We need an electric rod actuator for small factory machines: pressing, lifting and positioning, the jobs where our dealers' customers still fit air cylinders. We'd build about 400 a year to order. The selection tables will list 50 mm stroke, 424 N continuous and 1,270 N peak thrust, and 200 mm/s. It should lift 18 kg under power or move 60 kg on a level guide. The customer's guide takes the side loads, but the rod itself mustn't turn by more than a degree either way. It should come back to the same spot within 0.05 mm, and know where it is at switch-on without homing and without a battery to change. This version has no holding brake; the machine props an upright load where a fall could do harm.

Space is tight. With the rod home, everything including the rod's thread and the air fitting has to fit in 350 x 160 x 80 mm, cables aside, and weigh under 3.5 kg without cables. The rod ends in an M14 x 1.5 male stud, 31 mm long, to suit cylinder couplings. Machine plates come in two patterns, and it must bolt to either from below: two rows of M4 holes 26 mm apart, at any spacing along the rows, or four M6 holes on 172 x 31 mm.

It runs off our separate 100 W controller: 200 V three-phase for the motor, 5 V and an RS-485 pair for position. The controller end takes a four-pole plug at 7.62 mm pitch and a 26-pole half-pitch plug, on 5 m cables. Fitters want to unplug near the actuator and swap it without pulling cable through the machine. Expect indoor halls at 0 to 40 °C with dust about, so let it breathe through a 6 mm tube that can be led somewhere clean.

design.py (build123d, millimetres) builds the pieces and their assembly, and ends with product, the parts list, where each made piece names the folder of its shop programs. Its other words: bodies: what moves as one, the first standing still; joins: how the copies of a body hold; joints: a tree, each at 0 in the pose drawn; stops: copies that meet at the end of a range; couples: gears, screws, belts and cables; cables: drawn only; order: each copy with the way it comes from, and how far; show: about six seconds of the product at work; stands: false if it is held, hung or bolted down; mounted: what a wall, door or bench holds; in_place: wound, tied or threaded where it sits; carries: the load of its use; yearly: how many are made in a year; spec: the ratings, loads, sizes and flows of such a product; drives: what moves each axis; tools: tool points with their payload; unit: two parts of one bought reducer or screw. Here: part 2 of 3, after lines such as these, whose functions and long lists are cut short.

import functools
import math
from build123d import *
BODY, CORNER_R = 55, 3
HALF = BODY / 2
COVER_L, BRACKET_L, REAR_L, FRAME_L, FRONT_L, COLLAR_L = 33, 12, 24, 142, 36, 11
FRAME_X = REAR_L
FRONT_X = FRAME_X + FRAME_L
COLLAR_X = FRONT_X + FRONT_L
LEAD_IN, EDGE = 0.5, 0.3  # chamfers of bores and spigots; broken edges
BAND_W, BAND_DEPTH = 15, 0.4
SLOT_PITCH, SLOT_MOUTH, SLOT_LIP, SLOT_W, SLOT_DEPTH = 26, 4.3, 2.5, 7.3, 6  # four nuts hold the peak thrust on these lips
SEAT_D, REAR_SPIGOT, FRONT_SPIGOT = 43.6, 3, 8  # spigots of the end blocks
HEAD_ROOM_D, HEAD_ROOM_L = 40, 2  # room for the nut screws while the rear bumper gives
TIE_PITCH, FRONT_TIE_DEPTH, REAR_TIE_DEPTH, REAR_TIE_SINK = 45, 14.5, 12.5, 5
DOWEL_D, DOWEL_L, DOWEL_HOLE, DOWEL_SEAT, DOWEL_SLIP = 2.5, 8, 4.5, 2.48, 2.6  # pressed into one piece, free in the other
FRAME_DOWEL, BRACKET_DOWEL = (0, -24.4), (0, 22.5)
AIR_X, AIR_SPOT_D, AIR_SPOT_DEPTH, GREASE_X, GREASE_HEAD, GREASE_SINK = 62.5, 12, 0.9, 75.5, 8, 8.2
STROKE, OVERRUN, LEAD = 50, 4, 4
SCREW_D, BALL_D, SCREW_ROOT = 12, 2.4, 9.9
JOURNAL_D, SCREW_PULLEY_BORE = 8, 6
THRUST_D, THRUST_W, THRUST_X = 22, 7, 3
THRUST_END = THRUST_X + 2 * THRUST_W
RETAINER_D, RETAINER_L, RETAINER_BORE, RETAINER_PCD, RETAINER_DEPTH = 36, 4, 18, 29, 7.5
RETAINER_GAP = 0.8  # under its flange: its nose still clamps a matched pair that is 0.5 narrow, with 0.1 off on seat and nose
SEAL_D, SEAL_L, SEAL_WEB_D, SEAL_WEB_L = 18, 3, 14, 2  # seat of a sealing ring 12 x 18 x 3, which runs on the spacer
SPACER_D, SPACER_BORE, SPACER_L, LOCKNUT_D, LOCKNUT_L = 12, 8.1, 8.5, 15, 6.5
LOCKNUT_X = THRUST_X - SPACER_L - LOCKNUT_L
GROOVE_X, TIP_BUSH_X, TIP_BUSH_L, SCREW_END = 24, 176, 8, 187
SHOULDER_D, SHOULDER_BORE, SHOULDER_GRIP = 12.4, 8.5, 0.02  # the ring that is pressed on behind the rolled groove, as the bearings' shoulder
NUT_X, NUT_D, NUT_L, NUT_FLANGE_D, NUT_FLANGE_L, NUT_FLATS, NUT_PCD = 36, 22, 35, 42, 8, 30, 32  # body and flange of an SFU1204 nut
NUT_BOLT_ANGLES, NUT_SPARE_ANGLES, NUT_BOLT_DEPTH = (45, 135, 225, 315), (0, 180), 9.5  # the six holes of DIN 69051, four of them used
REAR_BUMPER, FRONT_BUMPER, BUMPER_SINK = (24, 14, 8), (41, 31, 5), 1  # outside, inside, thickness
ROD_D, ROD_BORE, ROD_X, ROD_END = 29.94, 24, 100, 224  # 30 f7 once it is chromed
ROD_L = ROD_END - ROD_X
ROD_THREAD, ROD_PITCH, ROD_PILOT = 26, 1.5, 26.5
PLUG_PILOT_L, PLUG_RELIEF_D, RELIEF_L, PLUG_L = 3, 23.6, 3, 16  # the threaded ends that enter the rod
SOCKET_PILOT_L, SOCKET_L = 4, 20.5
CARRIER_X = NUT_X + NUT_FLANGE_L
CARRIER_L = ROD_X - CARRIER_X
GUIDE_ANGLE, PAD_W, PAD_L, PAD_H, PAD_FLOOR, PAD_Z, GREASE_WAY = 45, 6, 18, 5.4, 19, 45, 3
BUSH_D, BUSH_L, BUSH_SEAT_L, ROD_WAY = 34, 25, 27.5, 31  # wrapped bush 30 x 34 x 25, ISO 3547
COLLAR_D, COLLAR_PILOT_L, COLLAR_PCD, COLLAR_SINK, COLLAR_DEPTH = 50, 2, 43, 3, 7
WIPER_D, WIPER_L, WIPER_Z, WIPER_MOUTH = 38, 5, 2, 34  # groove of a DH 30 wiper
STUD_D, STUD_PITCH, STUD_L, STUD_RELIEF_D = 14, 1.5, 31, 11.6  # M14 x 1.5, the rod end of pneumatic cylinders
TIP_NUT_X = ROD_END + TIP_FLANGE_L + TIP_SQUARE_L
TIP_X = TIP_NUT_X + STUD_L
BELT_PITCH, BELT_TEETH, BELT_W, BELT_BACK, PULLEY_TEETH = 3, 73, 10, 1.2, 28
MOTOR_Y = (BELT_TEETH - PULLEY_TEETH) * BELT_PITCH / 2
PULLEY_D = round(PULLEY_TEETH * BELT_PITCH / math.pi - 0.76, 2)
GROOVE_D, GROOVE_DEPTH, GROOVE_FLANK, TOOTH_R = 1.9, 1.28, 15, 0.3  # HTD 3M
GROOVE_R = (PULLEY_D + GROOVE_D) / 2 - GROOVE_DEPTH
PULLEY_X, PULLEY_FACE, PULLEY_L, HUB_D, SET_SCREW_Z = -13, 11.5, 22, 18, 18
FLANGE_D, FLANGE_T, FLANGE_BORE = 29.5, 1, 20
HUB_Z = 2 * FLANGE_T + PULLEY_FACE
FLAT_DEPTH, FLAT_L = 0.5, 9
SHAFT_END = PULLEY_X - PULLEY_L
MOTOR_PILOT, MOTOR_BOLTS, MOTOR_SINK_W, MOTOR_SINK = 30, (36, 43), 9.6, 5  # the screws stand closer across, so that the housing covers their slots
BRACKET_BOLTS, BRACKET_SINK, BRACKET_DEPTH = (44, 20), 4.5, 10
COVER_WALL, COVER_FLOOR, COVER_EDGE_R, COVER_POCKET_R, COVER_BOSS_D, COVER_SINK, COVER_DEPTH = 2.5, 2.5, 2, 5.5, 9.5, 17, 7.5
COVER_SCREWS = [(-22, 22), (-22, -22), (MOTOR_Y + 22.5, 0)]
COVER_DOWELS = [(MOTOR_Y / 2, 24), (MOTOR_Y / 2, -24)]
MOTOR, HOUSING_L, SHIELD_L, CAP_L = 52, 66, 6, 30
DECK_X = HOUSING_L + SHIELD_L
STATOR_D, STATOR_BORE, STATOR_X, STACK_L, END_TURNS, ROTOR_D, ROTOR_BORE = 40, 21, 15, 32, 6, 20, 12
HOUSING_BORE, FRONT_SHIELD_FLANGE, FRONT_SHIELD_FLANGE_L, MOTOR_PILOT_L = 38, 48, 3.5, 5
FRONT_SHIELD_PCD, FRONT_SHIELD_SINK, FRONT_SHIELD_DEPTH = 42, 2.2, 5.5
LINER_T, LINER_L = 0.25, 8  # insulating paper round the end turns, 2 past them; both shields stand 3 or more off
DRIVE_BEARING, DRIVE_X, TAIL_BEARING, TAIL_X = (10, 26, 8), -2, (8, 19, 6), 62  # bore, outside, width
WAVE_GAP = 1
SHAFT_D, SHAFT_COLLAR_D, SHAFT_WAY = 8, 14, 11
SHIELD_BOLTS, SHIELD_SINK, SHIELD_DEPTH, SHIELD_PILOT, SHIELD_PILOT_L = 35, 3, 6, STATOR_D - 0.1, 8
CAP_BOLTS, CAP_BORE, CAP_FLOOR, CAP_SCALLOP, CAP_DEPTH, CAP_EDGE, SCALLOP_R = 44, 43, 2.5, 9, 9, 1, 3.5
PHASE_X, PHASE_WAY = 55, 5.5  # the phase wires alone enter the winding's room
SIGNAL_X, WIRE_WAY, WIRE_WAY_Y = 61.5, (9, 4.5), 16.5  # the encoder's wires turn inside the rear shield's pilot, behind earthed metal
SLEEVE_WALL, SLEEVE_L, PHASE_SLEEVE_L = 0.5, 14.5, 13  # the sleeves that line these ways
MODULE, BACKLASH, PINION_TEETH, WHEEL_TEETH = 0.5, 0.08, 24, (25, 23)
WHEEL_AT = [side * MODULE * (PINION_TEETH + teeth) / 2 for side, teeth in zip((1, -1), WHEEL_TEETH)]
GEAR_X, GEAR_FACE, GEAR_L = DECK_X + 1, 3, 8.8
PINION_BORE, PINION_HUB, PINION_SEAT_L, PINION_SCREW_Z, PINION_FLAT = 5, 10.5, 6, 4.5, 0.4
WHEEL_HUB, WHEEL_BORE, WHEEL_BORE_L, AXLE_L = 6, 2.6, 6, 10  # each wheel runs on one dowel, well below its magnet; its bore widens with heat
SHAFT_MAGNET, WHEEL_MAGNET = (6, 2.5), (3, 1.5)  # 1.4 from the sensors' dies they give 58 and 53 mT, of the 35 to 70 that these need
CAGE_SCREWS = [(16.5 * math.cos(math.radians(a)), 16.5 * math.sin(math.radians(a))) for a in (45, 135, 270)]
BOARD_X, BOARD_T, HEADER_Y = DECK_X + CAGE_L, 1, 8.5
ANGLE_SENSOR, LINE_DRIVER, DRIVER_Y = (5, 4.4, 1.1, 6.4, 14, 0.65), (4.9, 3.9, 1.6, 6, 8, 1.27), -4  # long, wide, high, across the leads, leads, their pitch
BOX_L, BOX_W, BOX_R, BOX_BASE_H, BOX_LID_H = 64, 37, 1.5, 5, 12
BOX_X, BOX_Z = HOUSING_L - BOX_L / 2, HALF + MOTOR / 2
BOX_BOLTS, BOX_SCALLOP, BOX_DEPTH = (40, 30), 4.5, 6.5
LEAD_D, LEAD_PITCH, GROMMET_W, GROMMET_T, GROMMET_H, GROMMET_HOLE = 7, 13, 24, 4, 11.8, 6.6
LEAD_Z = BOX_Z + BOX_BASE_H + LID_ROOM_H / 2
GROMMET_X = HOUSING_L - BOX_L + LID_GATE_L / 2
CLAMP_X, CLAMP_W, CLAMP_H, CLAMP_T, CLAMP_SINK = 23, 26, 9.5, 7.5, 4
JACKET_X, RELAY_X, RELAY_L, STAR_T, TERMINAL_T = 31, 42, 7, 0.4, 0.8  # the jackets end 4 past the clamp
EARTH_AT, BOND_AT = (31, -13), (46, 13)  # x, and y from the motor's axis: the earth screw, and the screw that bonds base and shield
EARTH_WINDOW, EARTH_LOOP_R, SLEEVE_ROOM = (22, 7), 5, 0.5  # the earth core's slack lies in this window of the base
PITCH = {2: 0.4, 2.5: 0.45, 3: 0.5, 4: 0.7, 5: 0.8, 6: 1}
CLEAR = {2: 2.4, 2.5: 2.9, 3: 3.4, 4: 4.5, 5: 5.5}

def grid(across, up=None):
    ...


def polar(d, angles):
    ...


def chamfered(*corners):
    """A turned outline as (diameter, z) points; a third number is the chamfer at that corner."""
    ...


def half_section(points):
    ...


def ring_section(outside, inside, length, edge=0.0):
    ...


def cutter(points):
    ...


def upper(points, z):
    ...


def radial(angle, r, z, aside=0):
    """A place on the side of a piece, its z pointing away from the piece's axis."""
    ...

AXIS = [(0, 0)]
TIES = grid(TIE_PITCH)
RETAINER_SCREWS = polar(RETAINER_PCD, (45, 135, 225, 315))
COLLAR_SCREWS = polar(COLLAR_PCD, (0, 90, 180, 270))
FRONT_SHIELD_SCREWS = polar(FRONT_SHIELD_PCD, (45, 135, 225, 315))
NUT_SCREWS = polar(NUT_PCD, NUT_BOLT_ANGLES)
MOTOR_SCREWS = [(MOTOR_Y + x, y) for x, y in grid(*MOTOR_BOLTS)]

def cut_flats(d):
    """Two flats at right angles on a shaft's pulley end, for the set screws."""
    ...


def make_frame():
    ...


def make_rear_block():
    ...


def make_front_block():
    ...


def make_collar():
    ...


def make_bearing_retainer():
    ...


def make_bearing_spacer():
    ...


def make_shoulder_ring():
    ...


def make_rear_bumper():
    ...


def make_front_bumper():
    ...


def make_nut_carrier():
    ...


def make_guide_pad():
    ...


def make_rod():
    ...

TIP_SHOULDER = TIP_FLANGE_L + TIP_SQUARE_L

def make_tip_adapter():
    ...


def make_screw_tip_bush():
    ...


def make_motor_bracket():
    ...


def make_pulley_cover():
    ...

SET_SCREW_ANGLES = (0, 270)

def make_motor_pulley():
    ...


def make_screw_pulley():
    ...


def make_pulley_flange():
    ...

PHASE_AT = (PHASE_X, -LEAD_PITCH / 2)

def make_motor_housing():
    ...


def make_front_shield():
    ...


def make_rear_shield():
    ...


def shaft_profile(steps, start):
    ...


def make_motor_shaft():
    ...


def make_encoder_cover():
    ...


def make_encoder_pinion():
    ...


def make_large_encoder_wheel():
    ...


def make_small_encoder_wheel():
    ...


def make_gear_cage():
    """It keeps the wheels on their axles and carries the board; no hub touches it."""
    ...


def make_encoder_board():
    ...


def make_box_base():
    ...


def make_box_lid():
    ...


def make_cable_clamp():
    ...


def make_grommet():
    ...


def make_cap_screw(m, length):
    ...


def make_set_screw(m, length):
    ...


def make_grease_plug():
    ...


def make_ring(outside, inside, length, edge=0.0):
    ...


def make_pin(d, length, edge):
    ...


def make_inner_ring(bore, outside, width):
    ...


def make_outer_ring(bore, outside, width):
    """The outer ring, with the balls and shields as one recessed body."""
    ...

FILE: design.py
def make_screw_shaft():
    """Rolled 12 x 4, right-handed, bought with its ends machined; every step lies under the groove's root."""
    clip = TIP_BUSH_X + TIP_BUSH_L + 0.1
    with BuildSketch() as land:
        Circle(SCREW_D / 2)
        with BuildLine():
            ends = polar(SCREW_D, (-180 * BALL_D / LEAD, 180 * BALL_D / LEAD))
            flanks = polar(SCREW_ROOT + 0.5, (-100 * BALL_D / LEAD, 100 * BALL_D / LEAD))
            Spline(ends[0], flanks[0], (SCREW_ROOT / 2, 0), flanks[1], ends[1])
            Polyline(ends[1], (ends[1][0], SCREW_D), (SCREW_D, SCREW_D), (SCREW_D, -SCREW_D), (ends[0][0], -SCREW_D), ends[0])
        make_face(mode=Mode.SUBTRACT)
    turn = Solid.extrude_linear_with_rotation(land.face(), (0, 0, 0), (0, 0, LEAD), 360)
    with BuildPart() as shaft:
        revolve(half_section(shaft_profile([(SCREW_PULLEY_BORE - 0.02, PULLEY_X), (JOURNAL_D, THRUST_END + LEAD_IN), (SHOULDER_BORE + SHOULDER_GRIP, GROOVE_X)], SHAFT_END)), Axis.Z)
        cut_flats(SCREW_PULLEY_BORE)
        with Locations([(0, 0, z) for z in range(GROOVE_X, TIP_BUSH_X, LEAD)]):
            add(turn, clean=False)
        revolve(half_section(chamfered((0, TIP_BUSH_X), (JOURNAL_D, TIP_BUSH_X), (JOURNAL_D, clip), (6, clip), (6, clip + 0.75), (JOURNAL_D, clip + 0.75),
                                       (JOURNAL_D, SCREW_END, LEAD_IN), (0, SCREW_END))), Axis.Z, clean=False)
    return shaft.part


def make_ball_nut():
    with BuildPart() as nut:
        with BuildSketch():
            Circle(NUT_FLANGE_D / 2)
            Rectangle(NUT_FLANGE_D, NUT_FLATS, mode=Mode.INTERSECT)
        extrude(amount=NUT_FLANGE_L)
        revolve(half_section(chamfered((0, 0), (NUT_D, 0), (NUT_D, NUT_L, LEAD_IN), (0, NUT_L))), Axis.Z)
        Hole(SCREW_D / 2 + 0.1)
        with upper(NUT_SCREWS + polar(NUT_PCD, NUT_SPARE_ANGLES), NUT_FLANGE_L):
            Hole(CLEAR[4] / 2)
        with Locations([radial(120 * k, NUT_D / 2, NUT_FLANGE_L + 7 + k * LEAD * 4 / 3) for k in range(3)]):  # plugs of the three ball returns
            Hole(4, 1)
    return nut.part


def make_locknut():
    with BuildPart() as nut:
        revolve(ring_section(LOCKNUT_D, JOURNAL_D, LOCKNUT_L, EDGE), Axis.Z)
        with BuildSketch():
            Circle(LOCKNUT_D)
            Rectangle(12, 12, mode=Mode.SUBTRACT)
        extrude(amount=LOCKNUT_L - 2, mode=Mode.SUBTRACT)
    return nut.part


def make_e_clip():
    with BuildPart() as clip:
        with BuildSketch():
            Circle(6)
            Circle(3, mode=Mode.SUBTRACT)
            Rectangle(7, 5.3, align=(Align.MIN, Align.CENTER), mode=Mode.SUBTRACT)
        extrude(amount=0.7)
    return clip.part


def make_tip_nut():
    """JIS B 1181 class 3: 22 across flats, 8 thick."""
    with BuildPart() as nut:
        with BuildSketch():
            RegularPolygon(11, 6, major_radius=False)
        extrude(amount=8)
        revolve(half_section([(STUD_D, 0), (21, 0), (26, 1.4), (26, 6.6), (21, 8), (STUD_D, 8)]), Axis.Z, mode=Mode.INTERSECT)
    return nut.part


def make_square_nut():
    with BuildPart() as nut:
        Box(7, 7, 3.2, align=(Align.CENTER, Align.CENTER, Align.MIN))
        Hole(2)
    return nut.part


def make_spring_washer():
    with BuildPart() as washer:
        revolve(ring_section(9.2, 5.1, 1.3), Axis.Z)
        Box(10, 0.5, 4, align=(Align.MIN, Align.CENTER, Align.CENTER), mode=Mode.SUBTRACT)
    return washer.part


def make_wiper():
    with BuildPart() as wiper:
        revolve(half_section([(ROD_WAY, 0), (WIPER_D, 0), (WIPER_D, WIPER_L), (WIPER_MOUTH - 0.3, WIPER_L), (ROD_WAY, WIPER_L + 1.5), (ROD_D - 1.2, WIPER_L + 1.5), (ROD_WAY, WIPER_L / 2)]), Axis.Z)
    return wiper.part


def make_bearing_seal():
    with BuildPart() as seal:
        revolve(half_section([(SEAL_D - 2, 0), (SEAL_D + 0.04, 0), (SEAL_D + 0.04, SEAL_L), (SPACER_D + 2, SEAL_L), (SPACER_D - 0.4, 1.2), (SPACER_D - 0.4, 0.6), (SPACER_D + 1, 0.6),
                              (SPACER_D + 2.6, 2), (SEAL_D - 2, 2)]), Axis.Z)
    return seal.part


def belt_teeth():
    """The middles of the belt's teeth, once round from the screw pulley's top."""
    arc, spots = PULLEY_TEETH * BELT_PITCH / 2, []
    for k in range(BELT_TEETH):
        side, run = divmod(k * BELT_PITCH, MOTOR_Y + arc)
        angle = math.pi / 2 - math.pi * max(run - MOTOR_Y, 0) / arc
        x, y = min(run, MOTOR_Y) + GROOVE_R * math.cos(angle), GROOVE_R * math.sin(angle)
        spots.append((MOTOR_Y - x, -y) if side else (x, y))
    return spots


def make_belt():
    with BuildPart() as belt:
        with BuildSketch():
            with Locations((MOTOR_Y / 2, 0)):
                SlotCenterToCenter(MOTOR_Y, PULLEY_D + 2 * BELT_BACK)
                SlotCenterToCenter(MOTOR_Y, PULLEY_D + 0.02, mode=Mode.SUBTRACT)
            with Locations(belt_teeth()):
                Circle(GROOVE_D / 2 - 0.11)
        extrude(amount=BELT_W)
    return belt.part


def make_stator():
    """Twelve teeth, each with its coil."""
    with BuildPart() as stator:
        revolve(ring_section(STATOR_D - 0.06, STATOR_BORE, STACK_L), Axis.Z)
        with BuildSketch():
            with PolarLocations(STATOR_BORE / 2, 12, 15):
                Rectangle(3, 1.2)
        extrude(amount=STACK_L, mode=Mode.SUBTRACT)
        with BuildSketch(*[Plane(radial(30 * k, STATOR_BORE / 2 + 2, STACK_L / 2)) for k in range(12)]):
            SlotOverall(STACK_L + 2 * END_TURNS, 6.2)
        extrude(amount=5.5)
    return stator.part


def make_liner(bore, notched=False):
    """A strip of insulating paper, bonded into the housing round the end turns."""
    with BuildPart() as liner:
        revolve(ring_section(bore - 0.04, bore - 0.04 - 2 * LINER_T, LINER_L), Axis.Z)
        if notched:
            with Locations(radial(90, MOTOR / 2, PHASE_AT[0] - STATOR_X - STACK_L, -PHASE_AT[1])):
                Hole(PHASE_WAY / 2, MOTOR / 4)
    return liner.part


def make_rotor():
    """Ten magnets on a steel hub."""
    with BuildPart() as rotor:
        revolve(ring_section(ROTOR_D, ROTOR_BORE, STACK_L), Axis.Z)
        with BuildSketch():
            with PolarLocations(ROTOR_D / 2, 10):
                Rectangle(3, 0.8)
        extrude(amount=STACK_L, mode=Mode.SUBTRACT)
    return rotor.part


ELBOW_STUD_L, ELBOW_REACH = 5, 15.5  # from the seat on the frame


def make_elbow_stud():
    with BuildPart() as stud:
        revolve(half_section([(0, 0), (11, 0), (11, ELBOW_STUD_L - 0.5), (10, ELBOW_STUD_L), (0, ELBOW_STUD_L)]), Axis.Z)
        with BuildSketch():  # knurled
            with PolarLocations(5.5, 24):
                Rectangle(0.5, 0.5, rotation=45)
        extrude(amount=ELBOW_STUD_L, mode=Mode.SUBTRACT)
        Cylinder(3, 4, align=(Align.CENTER, Align.CENTER, Align.MAX))
        Cylinder(3.02, 2 * ELBOW_STUD_L, align=(Align.CENTER, Align.CENTER, Align.MIN))
        Hole(1.5)
    return stud.part


ELBOW_MOUTH, ELBOW_SLEEVE_END = Plane.YZ.shift_origin((0, 0, ELBOW_REACH)), 16


def make_elbow_body():
    """Push-in elbow for 6 mm tube; the mouth points along its x."""
    with BuildPart() as body:
        with Locations((0, 0, ELBOW_STUD_L)):
            Cone(5, 4.2, ELBOW_REACH - ELBOW_STUD_L, align=(Align.CENTER, Align.CENTER, Align.MIN))
        with Locations(ELBOW_MOUTH):
            add(cutter(chamfered((0, -3), (9, -3, 1), (9, 4.5), (12, 5.5), (12, ELBOW_SLEEVE_END, 0.5), (8, ELBOW_SLEEVE_END), (8, 18.6), (11.8, 18.6), (11.8, 19.6, 0.4), (0, 19.6))))
            add(cutter([(0, -1.5), (3, -1.5), (3, 4), (6.1, 4), (6.1, 20), (0, 20)]), mode=Mode.SUBTRACT)
        with upper(AXIS, 0):
            Cylinder(1.4, ELBOW_REACH, align=(Align.CENTER, Align.CENTER, Align.MIN), mode=Mode.SUBTRACT)
            Cylinder(3, 2 * ELBOW_STUD_L, align=(Align.CENTER, Align.CENTER, Align.MIN), mode=Mode.SUBTRACT)
    return body.part


def make_sleeve(length, width):
    """A piece of silicone sleeving, flattened to line a slot; two meet at their mitres and line a corner."""
    with BuildPart() as sleeve:
        with BuildSketch(Plane.XY.offset(SLEEVE_L)):
            SlotOverall(length - 0.05, width - 0.05)
            SlotOverall(length - 2 * SLEEVE_WALL, width - 2 * SLEEVE_WALL, mode=Mode.SUBTRACT)
        extrude(amount=-SLEEVE_L - width)
        split(bisect_by=Plane((0, 0, 0), z_dir=(0, -1, 1)))
    return sleeve.part


def make_phase_sleeve():
    return make_ring(PHASE_WAY - 0.05, PHASE_WAY - 2 * SLEEVE_WALL, PHASE_SLEEVE_L)


# Motor and encoder connectors differ in shell, poles and gender, so that neither mates with the other; the motor's live side has the sockets.
MOTOR_RELAY, SIGNAL_RELAY = (8.4, 8.4), (7, 5)  # wide, high


def make_relay_half(size, plug):
    """One housing of a keyed wire-to-wire connector; the two meet at x = 0, and the plug, on -x, carries the latch."""
    width, height = size
    with BuildPart() as housing:
        Box(RELAY_L, width, height, align=(Align.MAX if plug else Align.MIN, Align.CENTER, Align.MIN))
        with Locations((0, 0, height / 2)):
            Box(4, width - 2 - 0.1 * plug, height - 2 - 0.1 * plug, align=(Align.MIN, Align.CENTER, Align.CENTER), mode=Mode.ADD if plug else Mode.SUBTRACT)
        if plug:
            with Locations((-1, 0, height)):
                Box(8, 3, 1.2, align=(Align.CENTER, Align.CENTER, Align.MIN))
    return housing.part


def make_star_washer():
    with BuildPart() as washer:
        revolve(ring_section(6, 3.2, STAR_T), Axis.Z)
        with PolarLocations(3, 9):
            Box(1.6, 0.4, 2, mode=Mode.SUBTRACT)
    return washer.part


def make_ring_terminal():
    with BuildPart() as terminal:
        with BuildSketch():
            Circle(2.8)
            Rectangle(9, 3, align=(Align.MAX, Align.CENTER))
            Circle(1.6, mode=Mode.SUBTRACT)
        extrude(amount=TERMINAL_T)
        with Locations((-7, 0, 1.7)):
            Cylinder(1.7, 4.5, rotation=(0, 90, 0))
    return terminal.part


@functools.cache
def make_chip(length, width, height, span, leads, pitch):
    """A moulded package with leads on two sides."""
    with BuildPart() as chip:
        Box(length, width, height, align=(Align.CENTER, Align.CENTER, Align.MIN))
        with GridLocations(pitch, 0, leads // 2, 1):
            Box(0.25, span, 0.15, align=(Align.CENTER, Align.CENTER, Align.MIN))
    return chip.part


def make_encoder_header():
    with BuildPart() as header:
        Box(8.25, 4.25, 4.05, align=(Align.CENTER, Align.CENTER, Align.MIN))
        with Locations((0, 0, 1.2)):
            Box(6.3, 2.8, 3, align=(Align.CENTER, Align.CENTER, Align.MIN), mode=Mode.SUBTRACT)
    return header.part


def make_encoder_header_plug():
    with BuildPart() as plug:
        with Locations((0, 0, 1.2)):
            Box(6.25, 2.75, 5.7, align=(Align.CENTER, Align.CENTER, Align.MIN))
        with Locations((0, -1.8, 4.2)):
            Box(3, 1.2, 2.7, align=(Align.CENTER, Align.CENTER, Align.MIN))
    return plug.part


INLINE_L, INLINE_NOSE_L, INLINE_BOOT_D = 40, 10, 9.6
MOTOR_SHELLS = {"socket": (18, 18, 17), "plug": (22, 14, 13), "nose": (11, 11)}  # long, wide, high
SIGNAL_SHELLS = {"socket": (16, 24, 11), "plug": (14, 22, 10), "nose": (19, 6)}


def make_inline_half(shells, half):
    """One half of an inline connector with its shrunk boot; the halves meet at x = 0, and the plug's keyed nose enters the socket."""
    (length, width, height), (nose_w, nose_h), plug = shells[half], shells["nose"], half == "plug"
    axis = Plane.YZ.shift_origin((0, 0, shells["socket"][2] / 2))
    with BuildPart() as housing:
        with BuildSketch(axis):
            RectangleRounded(width, height, height / 4)
        extrude(amount=length)
        chamfer(housing.edges().group_by(Axis.X)[-1], 1)
        with Locations(axis):
            add(cutter(chamfered((0, 12), (INLINE_BOOT_D, 12), (INLINE_BOOT_D, INLINE_L, 0.6), (0, INLINE_L))))
        with BuildSketch(axis):
            RectangleRounded(nose_w - 0.1 * plug, nose_h - 0.1 * plug, 1)
            with Locations((0, nose_h / 2)):
                Rectangle(3 - 0.1 * plug, 1.6 - 0.1 * plug)
        extrude(amount=-INLINE_NOSE_L if plug else INLINE_NOSE_L, mode=Mode.ADD if plug else Mode.SUBTRACT)
    return housing.part


MOTOR_PLUG_H = 12


def make_motor_plug():
    """Four screw terminals at 7.62 pitch, with a locking flange on each side; the wires enter at x = 0."""
    with BuildPart() as plug:
        Box(13, 30.5, MOTOR_PLUG_H, align=(Align.MIN, Align.CENTER, Align.MIN))
        with Locations((9, 0, 0)):
            Box(8, 42, 7, align=(Align.MIN, Align.CENTER, Align.MIN))
        with Locations((13, 0, 0)):
            with GridLocations(0, 7.62, 1, 4):
                Box(12, 6, 7, align=(Align.MIN, Align.CENTER, Align.MIN))
        with Locations((6, 0, MOTOR_PLUG_H)):
            with GridLocations(0, 7.62, 1, 4):
                Hole(2, 3)
        with Locations([Pos(0, 7.62 * (k - 1.5), 5) * Rot(0, -90, 0) for k in range(4)]):
            Hole(1.8, 3)
    return plug.part


ENCODER_PLUG_H = 12.7


def make_encoder_plug():
    """Half-pitch 26-pole plug in its shell; the cable enters at x = 0."""
    with BuildPart() as plug:
        with BuildSketch():
            Polygon((0, -7), (8, -7), (20, -18.6), (39, -18.6), (39, 18.6), (20, 18.6), (8, 7), (0, 7), align=None)
        extrude(amount=ENCODER_PLUG_H)
        chamfer(plug.edges().filter_by(Plane.XY), 1)
        with BuildSketch(Plane.YZ.shift_origin((0, 0, ENCODER_PLUG_H / 2)).offset(39)):
            Trapezoid(23, 7, 75)
        extrude(amount=7)
    return plug.part


# ================================================================ places
def along(x, y=0, z=0, spin=0):
    """A piece's z along the rod, at x; y and z from the rod's axis."""
    return Plane((x, y, HALF + z), (0, 1, 0), (1, 0, 0)).location * Rot(0, 0, spin)


def against(x, y=0, z=0, spin=0):
    return along(x, y, z, spin) * Rot(180, 0, 0)


def heading(x, y, angle):
    return Pos(x, y, 0) * Rot(0, 0, angle)


MOTOR_SPIN = 180 / PULLEY_TEETH  # half a tooth, as the belt's spans are 22.5 teeth long
LID_Z = BOX_Z + BOX_BASE_H
EARTH_TERMINAL, BOND_TERMINAL = Pos(EARTH_AT[0], MOTOR_Y + EARTH_AT[1], BOX_Z + STAR_T) * Rot(0, 0, 180), Pos(BOND_AT[0], MOTOR_Y + BOND_AT[1], LID_Z + STAR_T)
SQUARE_NUTS = [(FRAME_X + FRAME_L / 2 + x, y) for x, y in grid(80, SLOT_PITCH)]
MOTOR_INLINE, ENCODER_INLINE = heading(-192, 234, 66), heading(-279, 155, 122)
MOTOR_PLUG_AT, ENCODER_PLUG_AT = heading(242, 338, 130) * Pos(0, 0, 8) * Rot(22, 0, 0), heading(-245, 235, 155)


# ================================================================ cables
def on(place, x, y, z):
    return tuple((place * Pos(x, y, z)).position)


def cable(d, finish, *points):
    """A cable through points; one that is given as (place, way) runs that way, the others between their neighbours."""
    places = [Vector(p[0] if len(p) == 2 else p) for p in points]
    through = []
    for k, p in enumerate(places):
        before, after = p - places[max(k - 1, 0)], places[min(k + 1, len(places) - 1)] - p
        way = Vector(points[k][1]) if len(points[k]) == 2 else sum((v / v.length**2 for v in (before, after) if v.length), Vector())
        through.append(["body", [round(v, 2) for v in p], [round(v, 3) for v in way.normalized()]])
    return {"d": d, "finish": finish, "through": through}


def coil(turns, start, end, lean, fullness=2):
    """Counter-clockwise turns from one angle to another; each turn is (x, y, half length, half width, z), an ellipse at a fullness of 2."""
    points, count = [], round((end - start) / 30)
    for k in range(count + 1):
        row, part = divmod(k * (len(turns) - 1) / (count + 1e-9), 1)
        x, y, a, b, z = (p + (q - p) * part for p, q in zip(turns[int(row)], turns[int(row) + 1]))
        angle = math.radians(start + (end - start) * k / count - lean)
        swell = (abs(math.cos(angle))**fullness + abs(math.sin(angle))**fullness)**(-1 / fullness)
        points.append(tuple(Vector(swell * a * math.cos(angle), swell * b * math.sin(angle), z).rotate(Axis.Z, lean) + Vector(x, y)))
    return points


def bend(centre, r, start, end, y):
    """Places and ways of a wire's bend in an upright plane along the rod; angles from +x toward +z."""
    turn = math.copysign(1, end - start)
    return [((centre[0] + r * math.cos(a), y, centre[1] + r * math.sin(a)), (-turn * math.sin(a), 0, turn * math.cos(a)))
            for a in (math.radians(start + (end - start) * k / 3) for k in range(4))]


def all_cables():
    near, far, jacket = MOTOR_Y - LEAD_PITCH / 2, MOTOR_Y + LEAD_PITCH / 2, "#3c4046 plastic"
    relay_in, relay_out, clamped = RELAY_X - RELAY_L, RELAY_X + RELAY_L, LID_Z + LEAD_D / 2
    mid, low = MOTOR_SHELLS["socket"][2] / 2, SIGNAL_SHELLS["socket"][2] / 2
    out_of_box = lambda y: [(JACKET_X, y, clamped), (CLAMP_X, y, clamped), (GROMMET_X, y, LEAD_Z), (-8, y, LEAD_Z)]
    sleeved = [(286, 250, 7), (282, 274, 7.5), (276, 291, 8), (264, 312, 11)]
    cables = [
        cable(LEAD_D, jacket, *out_of_box(near), (-28, 60, 63), (-50, 64, 60), (-68, 69, 46), (-84, 74, 26), (-104, 79, 12), (-130, 81, 4), (-158, 83, 3.6), (-186, 106, 3.6),
              (-204, 142, 4), (-210, 178, 6), on(MOTOR_INLINE, -INLINE_L - 6, 0, mid), on(MOTOR_INLINE, -INLINE_L, 0, mid)),
        cable(LEAD_D, jacket, *out_of_box(far), (-26, 77, 63), (-47, 81, 61), (-68, 86, 56), (-94, 86, 43), (-125, 78, 26), (-155, 70, 12), (-188, 64, 4), (-215, 74, 3.6),
              (-234, 93, 4), on(ENCODER_INLINE, -INLINE_L - 8, 0, low), on(ENCODER_INLINE, -INLINE_L, 0, low)),
        cable(LEAD_D, jacket, on(MOTOR_INLINE, INLINE_L, 0, mid), on(MOTOR_INLINE, INLINE_L + 5, 0, mid), (-152, 297, 14), (-120, 304, 30), (-91, 303, 42), (-64, 296, 54), (-49, 266, 57),
              (-44, 220, 48), (-35, 181, 38), (-18, 151, 30),
              *coil([(80, 196, 150, 78, 19), (86, 196, 156, 84, 18), (84, 232, 160, 124, 16), (80, 232, 172, 122, 9), (80, 212, 152, 88, 4), (86, 228, 170, 112, 3.6)], 240, 2065, -2, 2.2),
              (140, 119, 3.6), (190, 120, 3.6), (228, 122, 4), (261, 134, 5), (281, 163, 7), (288, 211, 7), *sleeved[:2]),
        cable(LEAD_D + 1.5, jacket, *sleeved[1:], on(MOTOR_PLUG_AT, -16, 0, 5)),  # the motor cable's end, in shrunk sleeving
        cable(7.5, jacket, on(ENCODER_INLINE, INLINE_L, 0, low), on(ENCODER_INLINE, INLINE_L + 5, 0, low), (-308, 218, 17), (-319, 240, 37), (-346, 242, 52), (-380, 223, 56), (-415, 183, 56),
              (-441, 133, 54), (-452, 86, 50), (-445, 49, 46), (-428, 22, 42),
              *coil([(-324, 62, 112, 80, 37), (-326, 64, 102, 68, 45), (-322, 66, 114, 76, 40), (-323, 60, 104, 76, 31), (-324, 55, 104, 80, 22), (-325, 50, 100, 80, 14),
                     (-326, 43, 92, 82, 5), (-325, 47, 84, 78, 3.8)], 228, 2795, 55),
              (-290, -24, 3.8), (-260, -14, 4), (-229, 10, 6), (-204, 49, 11), (-189, 96, 17), (-186, 155, 21), (-200, 203, 17), on(ENCODER_PLUG_AT, -16, 0, 7), on(ENCODER_PLUG_AT, 0, 0, ENCODER_PLUG_H / 2))]
    for k, colour in enumerate(("green", "red", "white", "black")):  # earth, U, V, W into the motor plug
        cables.append(cable(1.6, colour + " plastic", on(MOTOR_PLUG_AT, -16, k - 1.5, 5), on(MOTOR_PLUG_AT, -7, 4.5 * (k - 1.5), 5), on(MOTOR_PLUG_AT, 3, 7.62 * (k - 1.5), 5)))
    for k, colour in enumerate(("red", "white", "black")):  # phases: lead to relay connector, and on to the stator's end turns
        y, z = near + 1.3 * (k - 1), LID_Z + MOTOR_RELAY[1] / 2
        cables.append(cable(1.2, colour + " plastic", (JACKET_X, y, clamped), (relay_in, y, z)))
        cables.append(cable(1.2, colour + " plastic", (relay_out, y, z), *bend((PHASE_X - 4, z - 4), 4, 90, 0, y), *bend((PHASE_X - 4, HALF + 18), 4, 0, -90, y)))
    for k, colour in enumerate(("red", "black", "blue", "orange")):  # 5 V, 0 V and the data pair: lead to relay connector, and on to the encoder board
        aside, z, way_z, turn = 1.25 * (k - 1.5), LID_Z + SIGNAL_RELAY[1] / 2, HALF + WIRE_WAY_Y, (WIRE_WAY_Y - HEADER_Y) / 2
        y = MOTOR_Y + aside
        cables.append(cable(0.9, colour + " plastic", (JACKET_X, far + aside, clamped), (relay_in, far + aside, z)))
        cables.append(cable(0.9, colour + " plastic", ((relay_out, far + aside, z), (1, 0, 0)), (((relay_out + SIGNAL_X - 3) / 2, y + LEAD_PITCH / 4, z), (1, -2.5, 0)),
                            *bend((SIGNAL_X - 3, z - 3), 3, 90, 0, y),
                            *bend((SIGNAL_X + 3, way_z + 3), 3, 180, 270, y), (DECK_X, y, way_z), (BOARD_X + BOARD_T, y, way_z),
                            *bend((BOARD_X + BOARD_T + 9, way_z - turn), turn, 90, 0, y), *bend((BOARD_X + BOARD_T + 9, way_z - turn), turn, 0, -90, y)[1:],
                            (BOARD_X + BOARD_T + 6.9, y, HALF + HEADER_Y)))
    y, barrel = MOTOR_Y + EARTH_AT[1], on(EARTH_TERMINAL, -9.25, 0, 1.7)
    loop = (barrel[0] + 2, barrel[2] + EARTH_LOOP_R)  # the earth core has 17 of slack, so that it is the last to take a pull
    cables.append(cable(1.2, "green plastic", (JACKET_X, near - 2.6, clamped + 1), (relay_in - 1.5, y + 1.8, clamped + 2.2), (relay_in + 2.5, y + 0.2, clamped + 3.3),
                        *bend(loop, EARTH_LOOP_R, 90, 0, y), *bend(loop, EARTH_LOOP_R, 0, -90, y)[1:], barrel))
    cables.append(cable(1, "grey plastic", (JACKET_X, far + 2.8, clamped), (relay_in - 1, far + 5.3, clamped - 0.9), on(BOND_TERMINAL, -9.25, 0, 1.7)))  # the encoder lead's shield
    return cables


if __name__ == "__main__":
    screw = make_cap_screw
    dowel, set_screw, flange, pad = make_pin(DOWEL_D, DOWEL_L, 0.25), make_set_screw(4, 5), make_pulley_flange(), make_guide_pad()
    spring_washer, square_nut, wheel_magnet = make_spring_washer(), make_square_nut(), make_pin(*WHEEL_MAGNET, 0.2)
    star_washer, terminal, sleeve, axle = make_star_washer(), make_ring_terminal(), make_sleeve(*WIRE_WAY), make_pin(DOWEL_D, AXLE_L, 0.25)
    thrust = (JOURNAL_D, THRUST_D, THRUST_W)
    carrier_at, nut_at = along(CARRIER_X, spin=GUIDE_ANGLE), along(NUT_X, spin=GUIDE_ANGLE)
    pulleys = [(against(PULLEY_X), SCREW_PULLEY_BORE), (against(PULLEY_X, MOTOR_Y, spin=MOTOR_SPIN), SHAFT_D)]
    elbow_at = Plane((AIR_X, AIR_SPOT_DEPTH - HALF, HALF), (-1, 0, 0), (0, -1, 0)).location
    header_at = along(BOARD_X + BOARD_T, MOTOR_Y, HEADER_Y)
    motor_relay, signal_relay = Pos(RELAY_X, MOTOR_Y - LEAD_PITCH / 2, LID_Z) * Rot(0, 0, 180), Pos(RELAY_X, MOTOR_Y + LEAD_PITCH / 2, LID_Z)
    pinion_at = along(GEAR_X, MOTOR_Y, spin=MOTOR_SPIN)
    wheel_spins = [-MOTOR_SPIN * PINION_TEETH / teeth for teeth in WHEEL_TEETH]
    box_screws = [Pos(BOX_X + x, MOTOR_Y + y, LID_Z + BOX_LID_H - BOX_SCALLOP + STAR_T) for x, y in grid(*BOX_BOLTS)]
    assembly = Compound(children=[
        along(FRAME_X) * make_frame(),  # Frame-1
        along(0) * make_rear_block(),  # Rear block-1
        along(FRONT_X) * make_front_block(),  # Front block-1
        along(COLLAR_X) * make_collar(),  # Collar-1
        along(COLLAR_X - BUSH_SEAT_L) * make_ring(BUSH_D + 0.03, 30.03, BUSH_L, EDGE),  # Rod bush-1
        along(COLLAR_X + WIPER_Z) * make_wiper(),  # Wiper-1
        along(REAR_L + REAR_SPIGOT - HEAD_ROOM_L - BUMPER_SINK) * make_rear_bumper(),  # Rear bumper-1
        against(FRONT_X - FRONT_SPIGOT + BUMPER_SINK) * make_front_bumper(),  # Front bumper-1
        *[along(x - DOWEL_L / 2, *at) * dowel for x, at in [(FRAME_X, FRAME_DOWEL), (FRONT_X, FRAME_DOWEL), (0, BRACKET_DOWEL), *[(-BRACKET_L, at) for at in COVER_DOWELS]]],  # Dowel
        *[against(REAR_TIE_SINK, *at) * screw(4, 30) for at in TIES],  # Rear tie screw
        *[along(COLLAR_X, *at) * spring_washer for at in TIES],  # Spring washer
        *[along(COLLAR_X + 1.3, *at) * screw(5, 50) for at in TIES],  # Front tie screw
        *[along(COLLAR_X + COLLAR_L - COLLAR_SINK, *at) * screw(2.5, 14) for at in COLLAR_SCREWS],  # Collar screw
        *[Pos(x, y, SLOT_LIP) * square_nut for x, y in SQUARE_NUTS],  # Square nut
        elbow_at * make_elbow_stud(),  # Elbow stud-1
        elbow_at * make_elbow_body(),  # Elbow body-1
        elbow_at * ELBOW_MOUTH.location * Pos(0, 0, ELBOW_SLEEVE_END) * make_ring(10.4, 7.96, 0.8, 0.1),  # Elbow ring-1
        Pos(GREASE_X, 0, BODY - BAND_DEPTH - (GREASE_SINK - GREASE_HEAD) / 2) * make_grease_plug(),  # Grease plug-1
        along(0) * make_screw_shaft(),  # Screw shaft-1
        along(THRUST_END) * make_shoulder_ring(),  # Shoulder ring-1
        *[along(THRUST_X + k * THRUST_W) * make_inner_ring(*thrust) for k in (0, 1)],  # Thrust bearing inner ring
        *[along(THRUST_X + k * THRUST_W) * make_outer_ring(*thrust) for k in (0, 1)],  # Thrust bearing outer ring
        along(-RETAINER_GAP) * make_bearing_retainer(),  # Bearing retainer-1
        against(SEAL_L - RETAINER_GAP - RETAINER_L) * make_bearing_seal(),  # Bearing seal-1
        *[against(-RETAINER_GAP - RETAINER_L, *at) * screw(3, 10) for at in RETAINER_SCREWS],  # Retainer screw
        along(THRUST_X - SPACER_L) * make_bearing_spacer(),  # Bearing spacer-1
        along(LOCKNUT_X) * make_locknut(),  # Locknut-1
        along(TIP_BUSH_X) * make_screw_tip_bush(),  # Screw tip bush-1
        along(TIP_BUSH_X + TIP_BUSH_L + 0.12) * make_e_clip(),  # E-clip-1
        nut_at * make_ball_nut(),  # Ball nut-1
        carrier_at * make_nut_carrier(),  # Nut carrier-1
        *[nut_at * Pos(*at) * Rot(180, 0, 0) * screw(4, 16) for at in NUT_SCREWS],  # Nut screw
        *[carrier_at * radial(90 * k, PAD_FLOOR, PAD_Z) * pad for k in range(4)],  # Guide pad
        along(ROD_X) * make_rod(),  # Rod-1
        along(ROD_END) * make_tip_adapter(),  # Tip adapter-1
        along(TIP_NUT_X) * make_tip_nut(),  # Tip nut-1
        along(-BRACKET_L) * make_motor_bracket(),  # Motor bracket-1
        *[against(BRACKET_SINK - BRACKET_L, *at) * screw(4, 16) for at in grid(*BRACKET_BOLTS)],  # Bracket screw
        *[against(MOTOR_SINK - BRACKET_L, *at) * make_ring(9, 4.3, 0.8) for at in MOTOR_SCREWS],  # Motor washer

        *[against(MOTOR_SINK - BRACKET_L - 0.8, *at) * screw(4, 15) for at in MOTOR_SCREWS],  # Motor screw
        pulleys[0][0] * make_screw_pulley(),  # Screw pulley-1
        pulleys[1][0] * make_motor_pulley(),  # Motor pulley-1
        *[place * Pos(0, 0, z) * flange for place, bore in pulleys for z in (0, HUB_Z - FLANGE_T)],  # Pulley flange
        *[place * radial(a, bore / 2 - FLAT_DEPTH + 5, SET_SCREW_Z) * set_screw for place, bore in pulleys for a in SET_SCREW_ANGLES],  # Set screw
        along(PULLEY_X - FLANGE_T - (PULLEY_FACE + BELT_W) / 2) * make_belt(),  # Belt-1
        along(-BRACKET_L - COVER_L) * make_pulley_cover(),  # Pulley cover-1
        *[against(COVER_SINK - BRACKET_L - COVER_L, *at) * screw(3, 22) for at in COVER_SCREWS],  # Cover screw
        along(0, MOTOR_Y) * make_motor_housing(),  # Motor housing-1
        along(0, MOTOR_Y) * make_front_shield(),  # Front shield-1
        *[against(FRONT_SHIELD_SINK, MOTOR_Y + y, z) * screw(2, 6) for y, z in FRONT_SHIELD_SCREWS],  # Front shield screw
        along(HOUSING_L, MOTOR_Y) * make_rear_shield(),  # Rear shield-1
        *[along(DECK_X - SHIELD_SINK, MOTOR_Y + y, z) * screw(2.5, 8) for y, z in grid(SHIELD_BOLTS)],  # Shield screw
        along(STATOR_X, MOTOR_Y) * make_stator(),  # Stator-1
        along(STATOR_X - LINER_L, MOTOR_Y) * make_liner(HOUSING_BORE),  # Front liner-1
        along(STATOR_X + STACK_L, MOTOR_Y) * make_liner(STATOR_D, notched=True),  # Rear liner-1
        along(STATOR_X, MOTOR_Y) * make_rotor(),  # Rotor-1
        along(0, MOTOR_Y, spin=MOTOR_SPIN) * make_motor_shaft(),  # Motor shaft-1
        along(DRIVE_X, MOTOR_Y) * make_inner_ring(*DRIVE_BEARING),  # Drive bearing inner ring-1
        along(DRIVE_X, MOTOR_Y) * make_outer_ring(*DRIVE_BEARING),  # Drive bearing outer ring-1
        along(TAIL_X, MOTOR_Y) * make_inner_ring(*TAIL_BEARING),  # Tail bearing inner ring-1
        along(TAIL_X, MOTOR_Y) * make_outer_ring(*TAIL_BEARING),  # Tail bearing outer ring-1
        along(DRIVE_X - WAVE_GAP, MOTOR_Y) * make_ring(25.6, 21, WAVE_GAP + 0.1),  # Wave washer-1
        pinion_at * make_encoder_pinion(),  # Encoder pinion-1
        pinion_at * radial(90, PINION_BORE / 2 - PINION_FLAT + 3, PINION_SCREW_Z) * make_set_screw(2, 3),  # Pinion screw-1
        *[along(DECK_X - DOWEL_HOLE, MOTOR_Y + y) * axle for y in WHEEL_AT],  # Wheel axle
        along(GEAR_X + GEAR_L - SHAFT_MAGNET[1], MOTOR_Y) * make_pin(*SHAFT_MAGNET, 0.2),  # Shaft magnet-1
        along(GEAR_X, MOTOR_Y + WHEEL_AT[0], spin=wheel_spins[0]) * make_large_encoder_wheel(),  # Large encoder wheel-1
        along(GEAR_X, MOTOR_Y + WHEEL_AT[1], spin=180 + wheel_spins[1]) * make_small_encoder_wheel(),  # Small encoder wheel-1
        *[along(GEAR_X + GEAR_L - WHEEL_MAGNET[1], MOTOR_Y + y) * wheel_magnet for y in WHEEL_AT],  # Wheel magnet
        along(DECK_X, MOTOR_Y) * make_gear_cage(),  # Gear cage-1
        along(BOARD_X, MOTOR_Y) * make_encoder_board(),  # Encoder board-1
        *[against(BOARD_X, MOTOR_Y + y) * make_chip(*ANGLE_SENSOR) for y in (0, *WHEEL_AT)],  # Angle sensor
        along(BOARD_X + BOARD_T, MOTOR_Y, DRIVER_Y) * make_chip(*LINE_DRIVER),  # Line driver-1
        *[along(BOARD_X + BOARD_T, MOTOR_Y + y, z) * screw(2, 16) for y, z in CAGE_SCREWS],  # Board screw
        header_at * make_encoder_header(),  # Encoder header-1
        header_at * make_encoder_header_plug(),  # Encoder header plug-1
        along(DECK_X, MOTOR_Y) * make_encoder_cover(),  # Encoder cover-1
        *[along(DECK_X + CAP_L - CAP_SCALLOP, MOTOR_Y + y, z) * screw(3, 35) for y, z in grid(CAP_BOLTS)],  # Encoder cover screw
        Pos(BOX_X, MOTOR_Y, BOX_Z) * make_box_base(),  # Box base-1
        Pos(BOX_X, MOTOR_Y, LID_Z) * make_box_lid(),  # Box lid-1
        *[place * screw(3, 18) for place in box_screws],  # Box screw
        along(GROMMET_X - GROMMET_T / 2, MOTOR_Y, LEAD_Z - HALF) * make_grommet(),  # Grommet-1
        along(CLAMP_X - CLAMP_T / 2, MOTOR_Y, LID_Z - HALF) * make_cable_clamp(),  # Cable clamp-1
        Pos(CLAMP_X, MOTOR_Y, LID_Z + CLAMP_H - CLAMP_SINK) * screw(2.5, 10),  # Clamp screw-1
        Pos(PHASE_AT[0], MOTOR_Y + PHASE_AT[1], LID_Z - PHASE_SLEEVE_L) * make_phase_sleeve(),  # Housing sleeve-1
        along(SIGNAL_X, MOTOR_Y, WIRE_WAY_Y) * sleeve,  # Shield sleeve-1
        Pos(SIGNAL_X, MOTOR_Y, HALF + WIRE_WAY_Y) * Rot(0, 0, -90) * sleeve,  # Shield sleeve-2
        *[place * Pos(0, 0, -STAR_T) * star_washer for place in (EARTH_TERMINAL, BOND_TERMINAL, *box_screws)],  # Earth washer
        *[place * terminal for place in (EARTH_TERMINAL, BOND_TERMINAL)],  # Earth terminal
        EARTH_TERMINAL * Pos(0, 0, TERMINAL_T) * screw(3, 6),  # Earth screw-1
        BOND_TERMINAL * Pos(0, 0, TERMINAL_T) * screw(3, 12),  # Bond screw-1
        motor_relay * make_relay_half(MOTOR_RELAY, True),  # Relay plug-1
        motor_relay * make_relay_half(MOTOR_RELAY, False),  # Relay socket-1
        signal_relay * make_relay_half(SIGNAL_RELAY, True),  # Signal relay plug-1
        signal_relay * make_relay_half(SIGNAL_RELAY, False),  # Signal relay socket-1
        MOTOR_INLINE * Rot(0, 0, 180) * make_inline_half(MOTOR_SHELLS, "plug"),  # Inline plug-1
        MOTOR_INLINE * make_inline_half(MOTOR_SHELLS, "socket"),  # Inline socket-1
        ENCODER_INLINE * make_inline_half(SIGNAL_SHELLS, "plug"),  # Signal inline plug-1
        ENCODER_INLINE * Rot(0, 0, 180) * make_inline_half(SIGNAL_SHELLS, "socket"),  # Signal inline socket-1
        MOTOR_PLUG_AT * make_motor_plug(),  # Motor plug-1
        ENCODER_PLUG_AT * make_encoder_plug(),  # Encoder plug-1
    ])


# ================================================================ the product
def made(name, material, finish, **more):
    return {name: {"folder": name.lower().replace(" ", "_"), "material": material, "finish": finish, **more}}


def bought(name, what, finish=None, material=None, grams=None, **more):
    given = {"bought": what, "finish": finish, "material": material, "grams": grams, **more}
    return {name: {key: value for key, value in given.items() if value is not None}}


def thread(male, d, pitch, start, end):
    return {"male": male, "d": d, "pitch": pitch, "from": [0, 0, start], "to": [0, 0, end]}


def copies(name, count, first=1):
    return [f"{name}-{k}" for k in range(first, first + count)]


def put(names, way=None, travel=None):
    names = [names] if isinstance(names, str) else names
    return {"put": names, "from": way, "travel": travel} if way else {"put": names}


PROFILE, BAR, ACETAL = "aluminium 6063-T6", "aluminium 6061-T6", "acetal (POM)"
ANODISED, BRIGHT = "#d3d8dc anodised aluminium", "#b9c2cb anodised aluminium"
BALL_SCREW = "rolled ball screw 12 x 4, grade C10, with flanged nut and machined ends"
THRUST_BEARING = "angular contact ball bearing 708A, 8 x 22 x 7, matched pair"
SERVO = "frameless servo motor 40 x 32, 200 V 100 W, 0.318 N m, 3000 rpm"
ELBOW = "push-in elbow fitting M6 for 6 mm tube"
HEADER = "JST GH 4-pole header and plug, 1 A"
RELAY = "keyed wire-to-wire power connector, 3-pole, 250 V 5 A"
INLINE = "keyed and latching inline power connector with boots, 3 poles and a leading earth, 250 V 5 A"
SIGNAL_RELAY_PAIR = "keyed wire-to-wire signal connector, 4-pole, 1.25 pitch, 50 V 1 A"
SIGNAL_INLINE_PAIR = "keyed and latching flat inline signal connector with boots, 9-pole, shielded, 50 V 1 A"
LINER = f"aramid insulating paper {LINER_T} thick, class H, strip {LINER_L} wide"
FRONT, BACK, UP, NEAR = [1, 0, 0], [-1, 0, 0], [0, 0, 1], [0, -1, 0]
RATED_N, PEAK_N, SPEED = 424, 1270, 200  # 0.318 and 0.95 N m through a 4 mm lead at 85 %; 3000 rpm

product = {
    "name": "Electric rod actuator 100 W, 4 mm lead, 50 mm stroke",
    "yearly": 400,
    "pieces": {
        **made("Frame", PROFILE, ANODISED),
        **made("Rear block", PROFILE, ANODISED),
        **made("Front block", BAR, ANODISED),
        **made("Collar", BAR, "aluminium"),
        **made("Rear bumper", "rubber NBR", "black rubber"),
        **made("Front bumper", "rubber NBR", "black rubber"),
        **made("Bearing retainer", "free-cutting steel 11SMnPb30", "blackened steel"),
        **made("Bearing spacer", "free-cutting steel 11SMnPb30", "blackened steel"),
        **made("Shoulder ring", "free-cutting steel 11SMnPb30", "blackened steel"),
        **made("Screw tip bush", ACETAL, "white plastic"),
        **made("Nut carrier", BAR, "aluminium", threads=[thread(True, ROD_THREAD, ROD_PITCH, CARRIER_L + PLUG_PILOT_L + RELIEF_L, CARRIER_L + PLUG_L)]),
        **made("Guide pad", ACETAL, "white plastic"),
        **made("Rod", "steel C45", "chrome", threads=[thread(False, ROD_THREAD, ROD_PITCH, SOCKET_PILOT_L, SOCKET_L - RELIEF_L),
                                                      thread(False, ROD_THREAD, ROD_PITCH, ROD_L - SOCKET_L + RELIEF_L, ROD_L - SOCKET_PILOT_L)]),
        **made("Tip adapter", "stainless steel 303", "stainless steel", threads=[thread(True, ROD_THREAD, ROD_PITCH, -PLUG_L, -PLUG_PILOT_L - RELIEF_L),
                                                                                 thread(True, STUD_D, STUD_PITCH, TIP_SHOULDER + RELIEF_L, TIP_SHOULDER + STUD_L)]),
        **made("Motor bracket", BAR, BRIGHT),
        **made("Pulley cover", BAR, BRIGHT),
        **made("Screw pulley", PROFILE, "aluminium", set=True),
        **made("Motor pulley", PROFILE, "aluminium", set=True),
        **made("Pulley flange", "aluminium 5052-H32", "aluminium"),
        **made("Motor housing", PROFILE, BRIGHT),
        **made("Front shield", BAR, "aluminium"),
        **made("Rear shield", BAR, ANODISED),
        **made("Motor shaft", "alloy steel 42CrMo4", "steel"),
        **made("Encoder pinion", "brass C360", "brass"),
        **made("Large encoder wheel", ACETAL, "white plastic"),
        **made("Small encoder wheel", ACETAL, "white plastic"),
        **made("Gear cage", BAR, "aluminium"),
        **made("Encoder board", "FR4", "green plastic"),
        **made("Encoder cover", BAR, BRIGHT),
        **made("Box base", BAR, ANODISED),
        **made("Box lid", BAR, BRIGHT),
        **made("Cable clamp", BAR, "aluminium"),
        **made("Grommet", "rubber NBR", "black rubber"),
        **bought("Screw shaft", BALL_SCREW, "steel", "steel", 135, threads=[thread(True, JOURNAL_D, 1, PULLEY_X, THRUST_X - SPACER_L + 1.5)]),
        **bought("Ball nut", BALL_SCREW, "steel", "steel", 110),
        **bought("Thrust bearing inner ring", THRUST_BEARING, "steel", "steel", 4),
        **bought("Thrust bearing outer ring", THRUST_BEARING, "steel", "steel", 8),
        **bought("Locknut", "self-locking bearing nut M8 x 1", "blackened steel", "steel", 5, threads=[thread(False, JOURNAL_D, 1, 0, LOCKNUT_L)]),
        **bought("Rod bush", "PTFE-lined wrapped plain bush 30 x 34 x 25", "bronze", "bronze", 37),
        **bought("Wiper", "rod wiper DH 30 x 38 x 5/6.5", "black rubber", "rubber NBR", 2),
        **bought("Bearing seal", "shaft sealing ring G 12 x 18 x 3", "black rubber", "rubber NBR", 1),
        **bought("Tip nut", "hexagon nut M14 x 1.5, JIS B 1181 class 3", "stainless steel", "stainless steel", 17, threads=[thread(False, STUD_D, STUD_PITCH, 0, 8)]),
        **bought("Square nut", "square nut DIN 557 M4", "zinc steel", "steel", 1),
        **bought("Spring washer", "spring lock washer M5, JIS B 1251 no. 2", "zinc steel", "steel", 0.4),
        **bought("Elbow stud", ELBOW, "nickel", "brass", 4, threads=[thread(True, 6, 1, -4, 0)]),
        **bought("Elbow body", ELBOW, "black plastic", "PBT", 4),
        **bought("Elbow ring", ELBOW, "nickel", "brass", 0.2),
        **bought("Belt", "toothed belt 219-3M-10, low-dust rubber with glass cords", "black rubber", "rubber", 6),
        **bought("Stator", SERVO, "copper", "steel", 200),
        **bought("Front liner", LINER, "#e8dcb8 plastic", "aramid paper", 0.2),
        **bought("Rear liner", LINER, "#e8dcb8 plastic", "aramid paper", 0.2),
        **bought("Rotor", SERVO, "nickel", "steel", 48),
        **bought("Drive bearing inner ring", "BEARING 6000"),
        **bought("Drive bearing outer ring", "BEARING 6000"),
        **bought("Tail bearing inner ring", "BEARING 698"),
        **bought("Tail bearing outer ring", "BEARING 698"),
        **bought("Wave washer", "bearing preload wave washer 21 x 25.6, free height 2", "blackened steel", "spring steel", 0.4, flexible=True),
        **bought("Shaft magnet", "neodymium magnet 6 x 2.5, N35SH, magnetised across its diameter", "nickel", "neodymium", 0.5),
        **bought("Wheel magnet", "neodymium magnet 3 x 1.5, N35SH, magnetised across its diameter", "nickel", "neodymium", 0.08),
        **bought("Wheel axle", f"ISO2338 {DOWEL_D}x{AXLE_L}", "stainless steel"),
        **bought("Pinion screw", "ISO4026 M2x3", "stainless steel"),
        **bought("Encoder header", HEADER, "#e8e0c8 plastic", "PA6", 0.2),
        **bought("Encoder header plug", HEADER, "white plastic", "PA6", 0.1),
        **bought("Angle sensor", "magnetic angle sensor for 35 to 70 mT, TSSOP-14", "black plastic", "epoxy", 0.06),
        **bought("Line driver", "RS-485 driver, 5 V, SO-8", "black plastic", "epoxy", 0.08),
        **bought("Housing sleeve", "silicone insulating sleeve 4.5 x 0.5, cut to 13", "white rubber", "silicone rubber", 0.1),
        **bought("Shield sleeve", "silicone insulating sleeve 6.5 x 0.5, cut to 17 with one end mitred", "white rubber", "silicone rubber", 0.1),
        **bought("Earth washer", "serrated lock washer DIN 6798 A M3", "zinc steel", "steel", 0.05),
        **bought("Earth terminal", "crimp ring terminal M3", "tin", "copper", 0.5),
        **bought("Relay plug", RELAY, "white plastic", "PA6", 1),
        **bought("Relay socket", RELAY, "white plastic", "PA6", 1),
        **bought("Inline plug", INLINE, "black plastic", "PA6", 6),
        **bought("Inline socket", INLINE, "black plastic", "PA6", 6),
        **bought("Signal relay plug", SIGNAL_RELAY_PAIR, "#e8e0c8 plastic", "PA6", 0.3),
        **bought("Signal relay socket", SIGNAL_RELAY_PAIR, "#e8e0c8 plastic", "PA6", 0.3),
        **bought("Signal inline plug", SIGNAL_INLINE_PAIR, "black plastic", "PA6", 6),
        **bought("Signal inline socket", SIGNAL_INLINE_PAIR, "black plastic", "PA6", 6),
        **bought("Motor plug", "screw terminal plug, 4-pole, 7.62 pitch, 400 V 12 A", "#4fae7f plastic", "PA6", 10),
        **bought("Encoder plug", "half-pitch 26-pole plug with shell", "#4a5866 plastic", "ABS", 18),
        **bought("Dowel", f"ISO2338 {DOWEL_D}x{DOWEL_L}"),
        **bought("E-clip", "DIN6799 6"),
        **bought("Motor screw", "socket cap screw M4 x 15, JIS B 1176", "blackened steel", "steel", 2.3, threads=[thread(True, 4, PITCH[4], -15, 0)]),
        **bought("Motor washer", "ISO7089 M4"),
        **bought("Set screw", "ISO4026 M4x5"),
        **bought("Grease plug", "countersunk cross-recess screw M4 x 5, JIS B 1111", "stainless steel", "stainless steel", 0.6, threads=[thread(True, 4, PITCH[4], -5, -2)]),
        **{name + " screw": {"bought": "ISO4762 " + size, "finish": "stainless steel"} for name, size in {
            "Rear tie": "M4x30", "Front tie": "M5x50", "Collar": "M2.5x14", "Retainer": "M3x10", "Nut": "M4x16", "Bracket": "M4x16", "Cover": "M3x22",
            "Shield": "M2.5x8", "Front shield": "M2x6", "Board": "M2x16", "Encoder cover": "M3x35", "Box": "M3x18", "Clamp": "M2.5x10", "Earth": "M3x6", "Bond": "M3x12"}.items()},
    },
    "bodies": {  # the screw tip bush floats between screw and rod and turns with either
        "body": ["Frame-1"],
        "rod": ["Ball nut-1", "Nut carrier-1", *copies("Nut screw", 4), *copies("Guide pad", 4), "Rod-1", "Tip adapter-1", "Tip nut-1"],
        "screw": ["Screw shaft-1", "Shoulder ring-1", *copies("Thrust bearing inner ring", 2), "Bearing spacer-1", "Locknut-1", "Screw tip bush-1", "E-clip-1", "Screw pulley-1", *copies("Pulley flange", 2), *copies("Set screw", 2)],
        "motor": ["Motor shaft-1", "Rotor-1", "Drive bearing inner ring-1", "Tail bearing inner ring-1", "Motor pulley-1", *copies("Pulley flange", 2, 3), *copies("Set screw", 2, 3), "Encoder pinion-1", "Pinion screw-1", "Shaft magnet-1"],
        "large wheel": ["Large encoder wheel-1", "Wheel magnet-1"],
        "small wheel": ["Small encoder wheel-1", "Wheel magnet-2"],
    },
    "joins": [
        ["Rod bush-1", "Front block-1", "press"], ["Rear bumper-1", "Rear block-1", "glue"], ["Front bumper-1", "Front block-1", "glue"],
        *[[f"Dowel-{k}", piece, "press"] for k, piece in enumerate(("Rear block-1", "Front block-1", "Rear block-1", "Motor bracket-1", "Motor bracket-1"), 1)],
        *[[pad, "Nut carrier-1", "press"] for pad in copies("Guide pad", 4)],
        *[[nut, "Frame-1", "rests"] for nut in copies("Square nut", 4)],
        ["E-clip-1", "Screw shaft-1", "snap"], *[[f"Pulley flange-{k}", "Screw pulley-1" if k < 3 else "Motor pulley-1", "stake"] for k in range(1, 5)],
        ["Stator-1", "Motor housing-1", "glue"], ["Front liner-1", "Motor housing-1", "glue"], ["Rear liner-1", "Motor housing-1", "glue"], ["Rotor-1", "Motor shaft-1", "glue"],
        ["Drive bearing inner ring-1", "Motor shaft-1", "press"], ["Tail bearing inner ring-1", "Motor shaft-1", "press"],
        ["Shoulder ring-1", "Screw shaft-1", "press"], ["Bearing seal-1", "Bearing retainer-1", "press"],
        ["Rod-1", "Nut carrier-1", "glue"], ["Tip adapter-1", "Rod-1", "glue"],  # thread locker; the set, nut and retainer screws get it too
        ["Elbow ring-1", "Elbow body-1", "press"], ["Elbow body-1", "Elbow stud-1", "press"],  # it swivels stiffly on its stud
        *[[axle, "Rear shield-1", "press"] for axle in copies("Wheel axle", 2)], ["Shaft magnet-1", "Encoder pinion-1", "glue"],
        ["Wheel magnet-1", "Large encoder wheel-1", "press"], ["Wheel magnet-2", "Small encoder wheel-1", "press"],
        ["Housing sleeve-1", "Motor housing-1", "glue"], ["Shield sleeve-1", "Rear shield-1", "glue"], ["Shield sleeve-2", "Motor housing-1", "glue"],
        ["Encoder header-1", "Encoder board-1", "solder"],
        *[[chip, "Encoder board-1", "solder"] for chip in (*copies("Angle sensor", 3), "Line driver-1")],
        *[[socket, "Box base-1", "rests"] for socket in ("Relay socket-1", "Signal relay socket-1")],  # they hang on their wires under the lid
    ],
    "joints": [
        {"name": "stroke", "type": "slide", "on": "body", "moves": "rod", "at": [FRONT_X, 0, HALF], "axis": FRONT, "range": [-OVERRUN, STROKE + OVERRUN]},
        {"name": "screw", "type": "hinge", "on": "body", "moves": "screw", "at": [THRUST_X + THRUST_W, 0, HALF], "axis": FRONT},
        {"name": "motor", "type": "hinge", "on": "body", "moves": "motor", "at": [STATOR_X + STACK_L / 2, MOTOR_Y, HALF], "axis": FRONT},
        *[{"name": name, "type": "hinge", "on": "body", "moves": name, "at": [GEAR_X, MOTOR_Y + y, HALF], "axis": FRONT} for name, y in zip(("large wheel", "small wheel"), WHEEL_AT)],
    ],
    "stops": [{"joint": "stroke", "at": -OVERRUN, "between": ["Ball nut-1", "Rear bumper-1"]},
              {"joint": "stroke", "at": STROKE + OVERRUN, "between": ["Nut carrier-1", "Front bumper-1"]}],
    "couples": [
        {"follows": "screw", "drive": "stroke", "ratio": -360 / LEAD, "between": ["Screw shaft-1", "Ball nut-1"], "unit": True},
        {"follows": "motor", "drive": "screw", "ratio": 1, "between": ["Motor pulley-1", "Screw pulley-1"], "belt": "Belt-1"},
        *[{"follows": f"{size.lower()} wheel", "drive": "motor", "ratio": -PINION_TEETH / teeth, "between": [f"{size} encoder wheel-1", "Encoder pinion-1"]} for size, teeth in zip(("Large", "Small"), WHEEL_TEETH)],
    ],
    "drives": [{"joint": "stroke", "by": ["Stator-1", "Rotor-1"], "rated": RATED_N, "peak": PEAK_N, "speed": SPEED, "brake": False}],
    "tools": [{"on": "Tip adapter-1", "at": [TIP_X, 0, HALF], "payload_kg": 18}],
    "carries": [{"on": ["Tip adapter-1"], "newtons": PEAK_N, "way": BACK}],
    "stands": False, "mounted": ["Frame-1"],
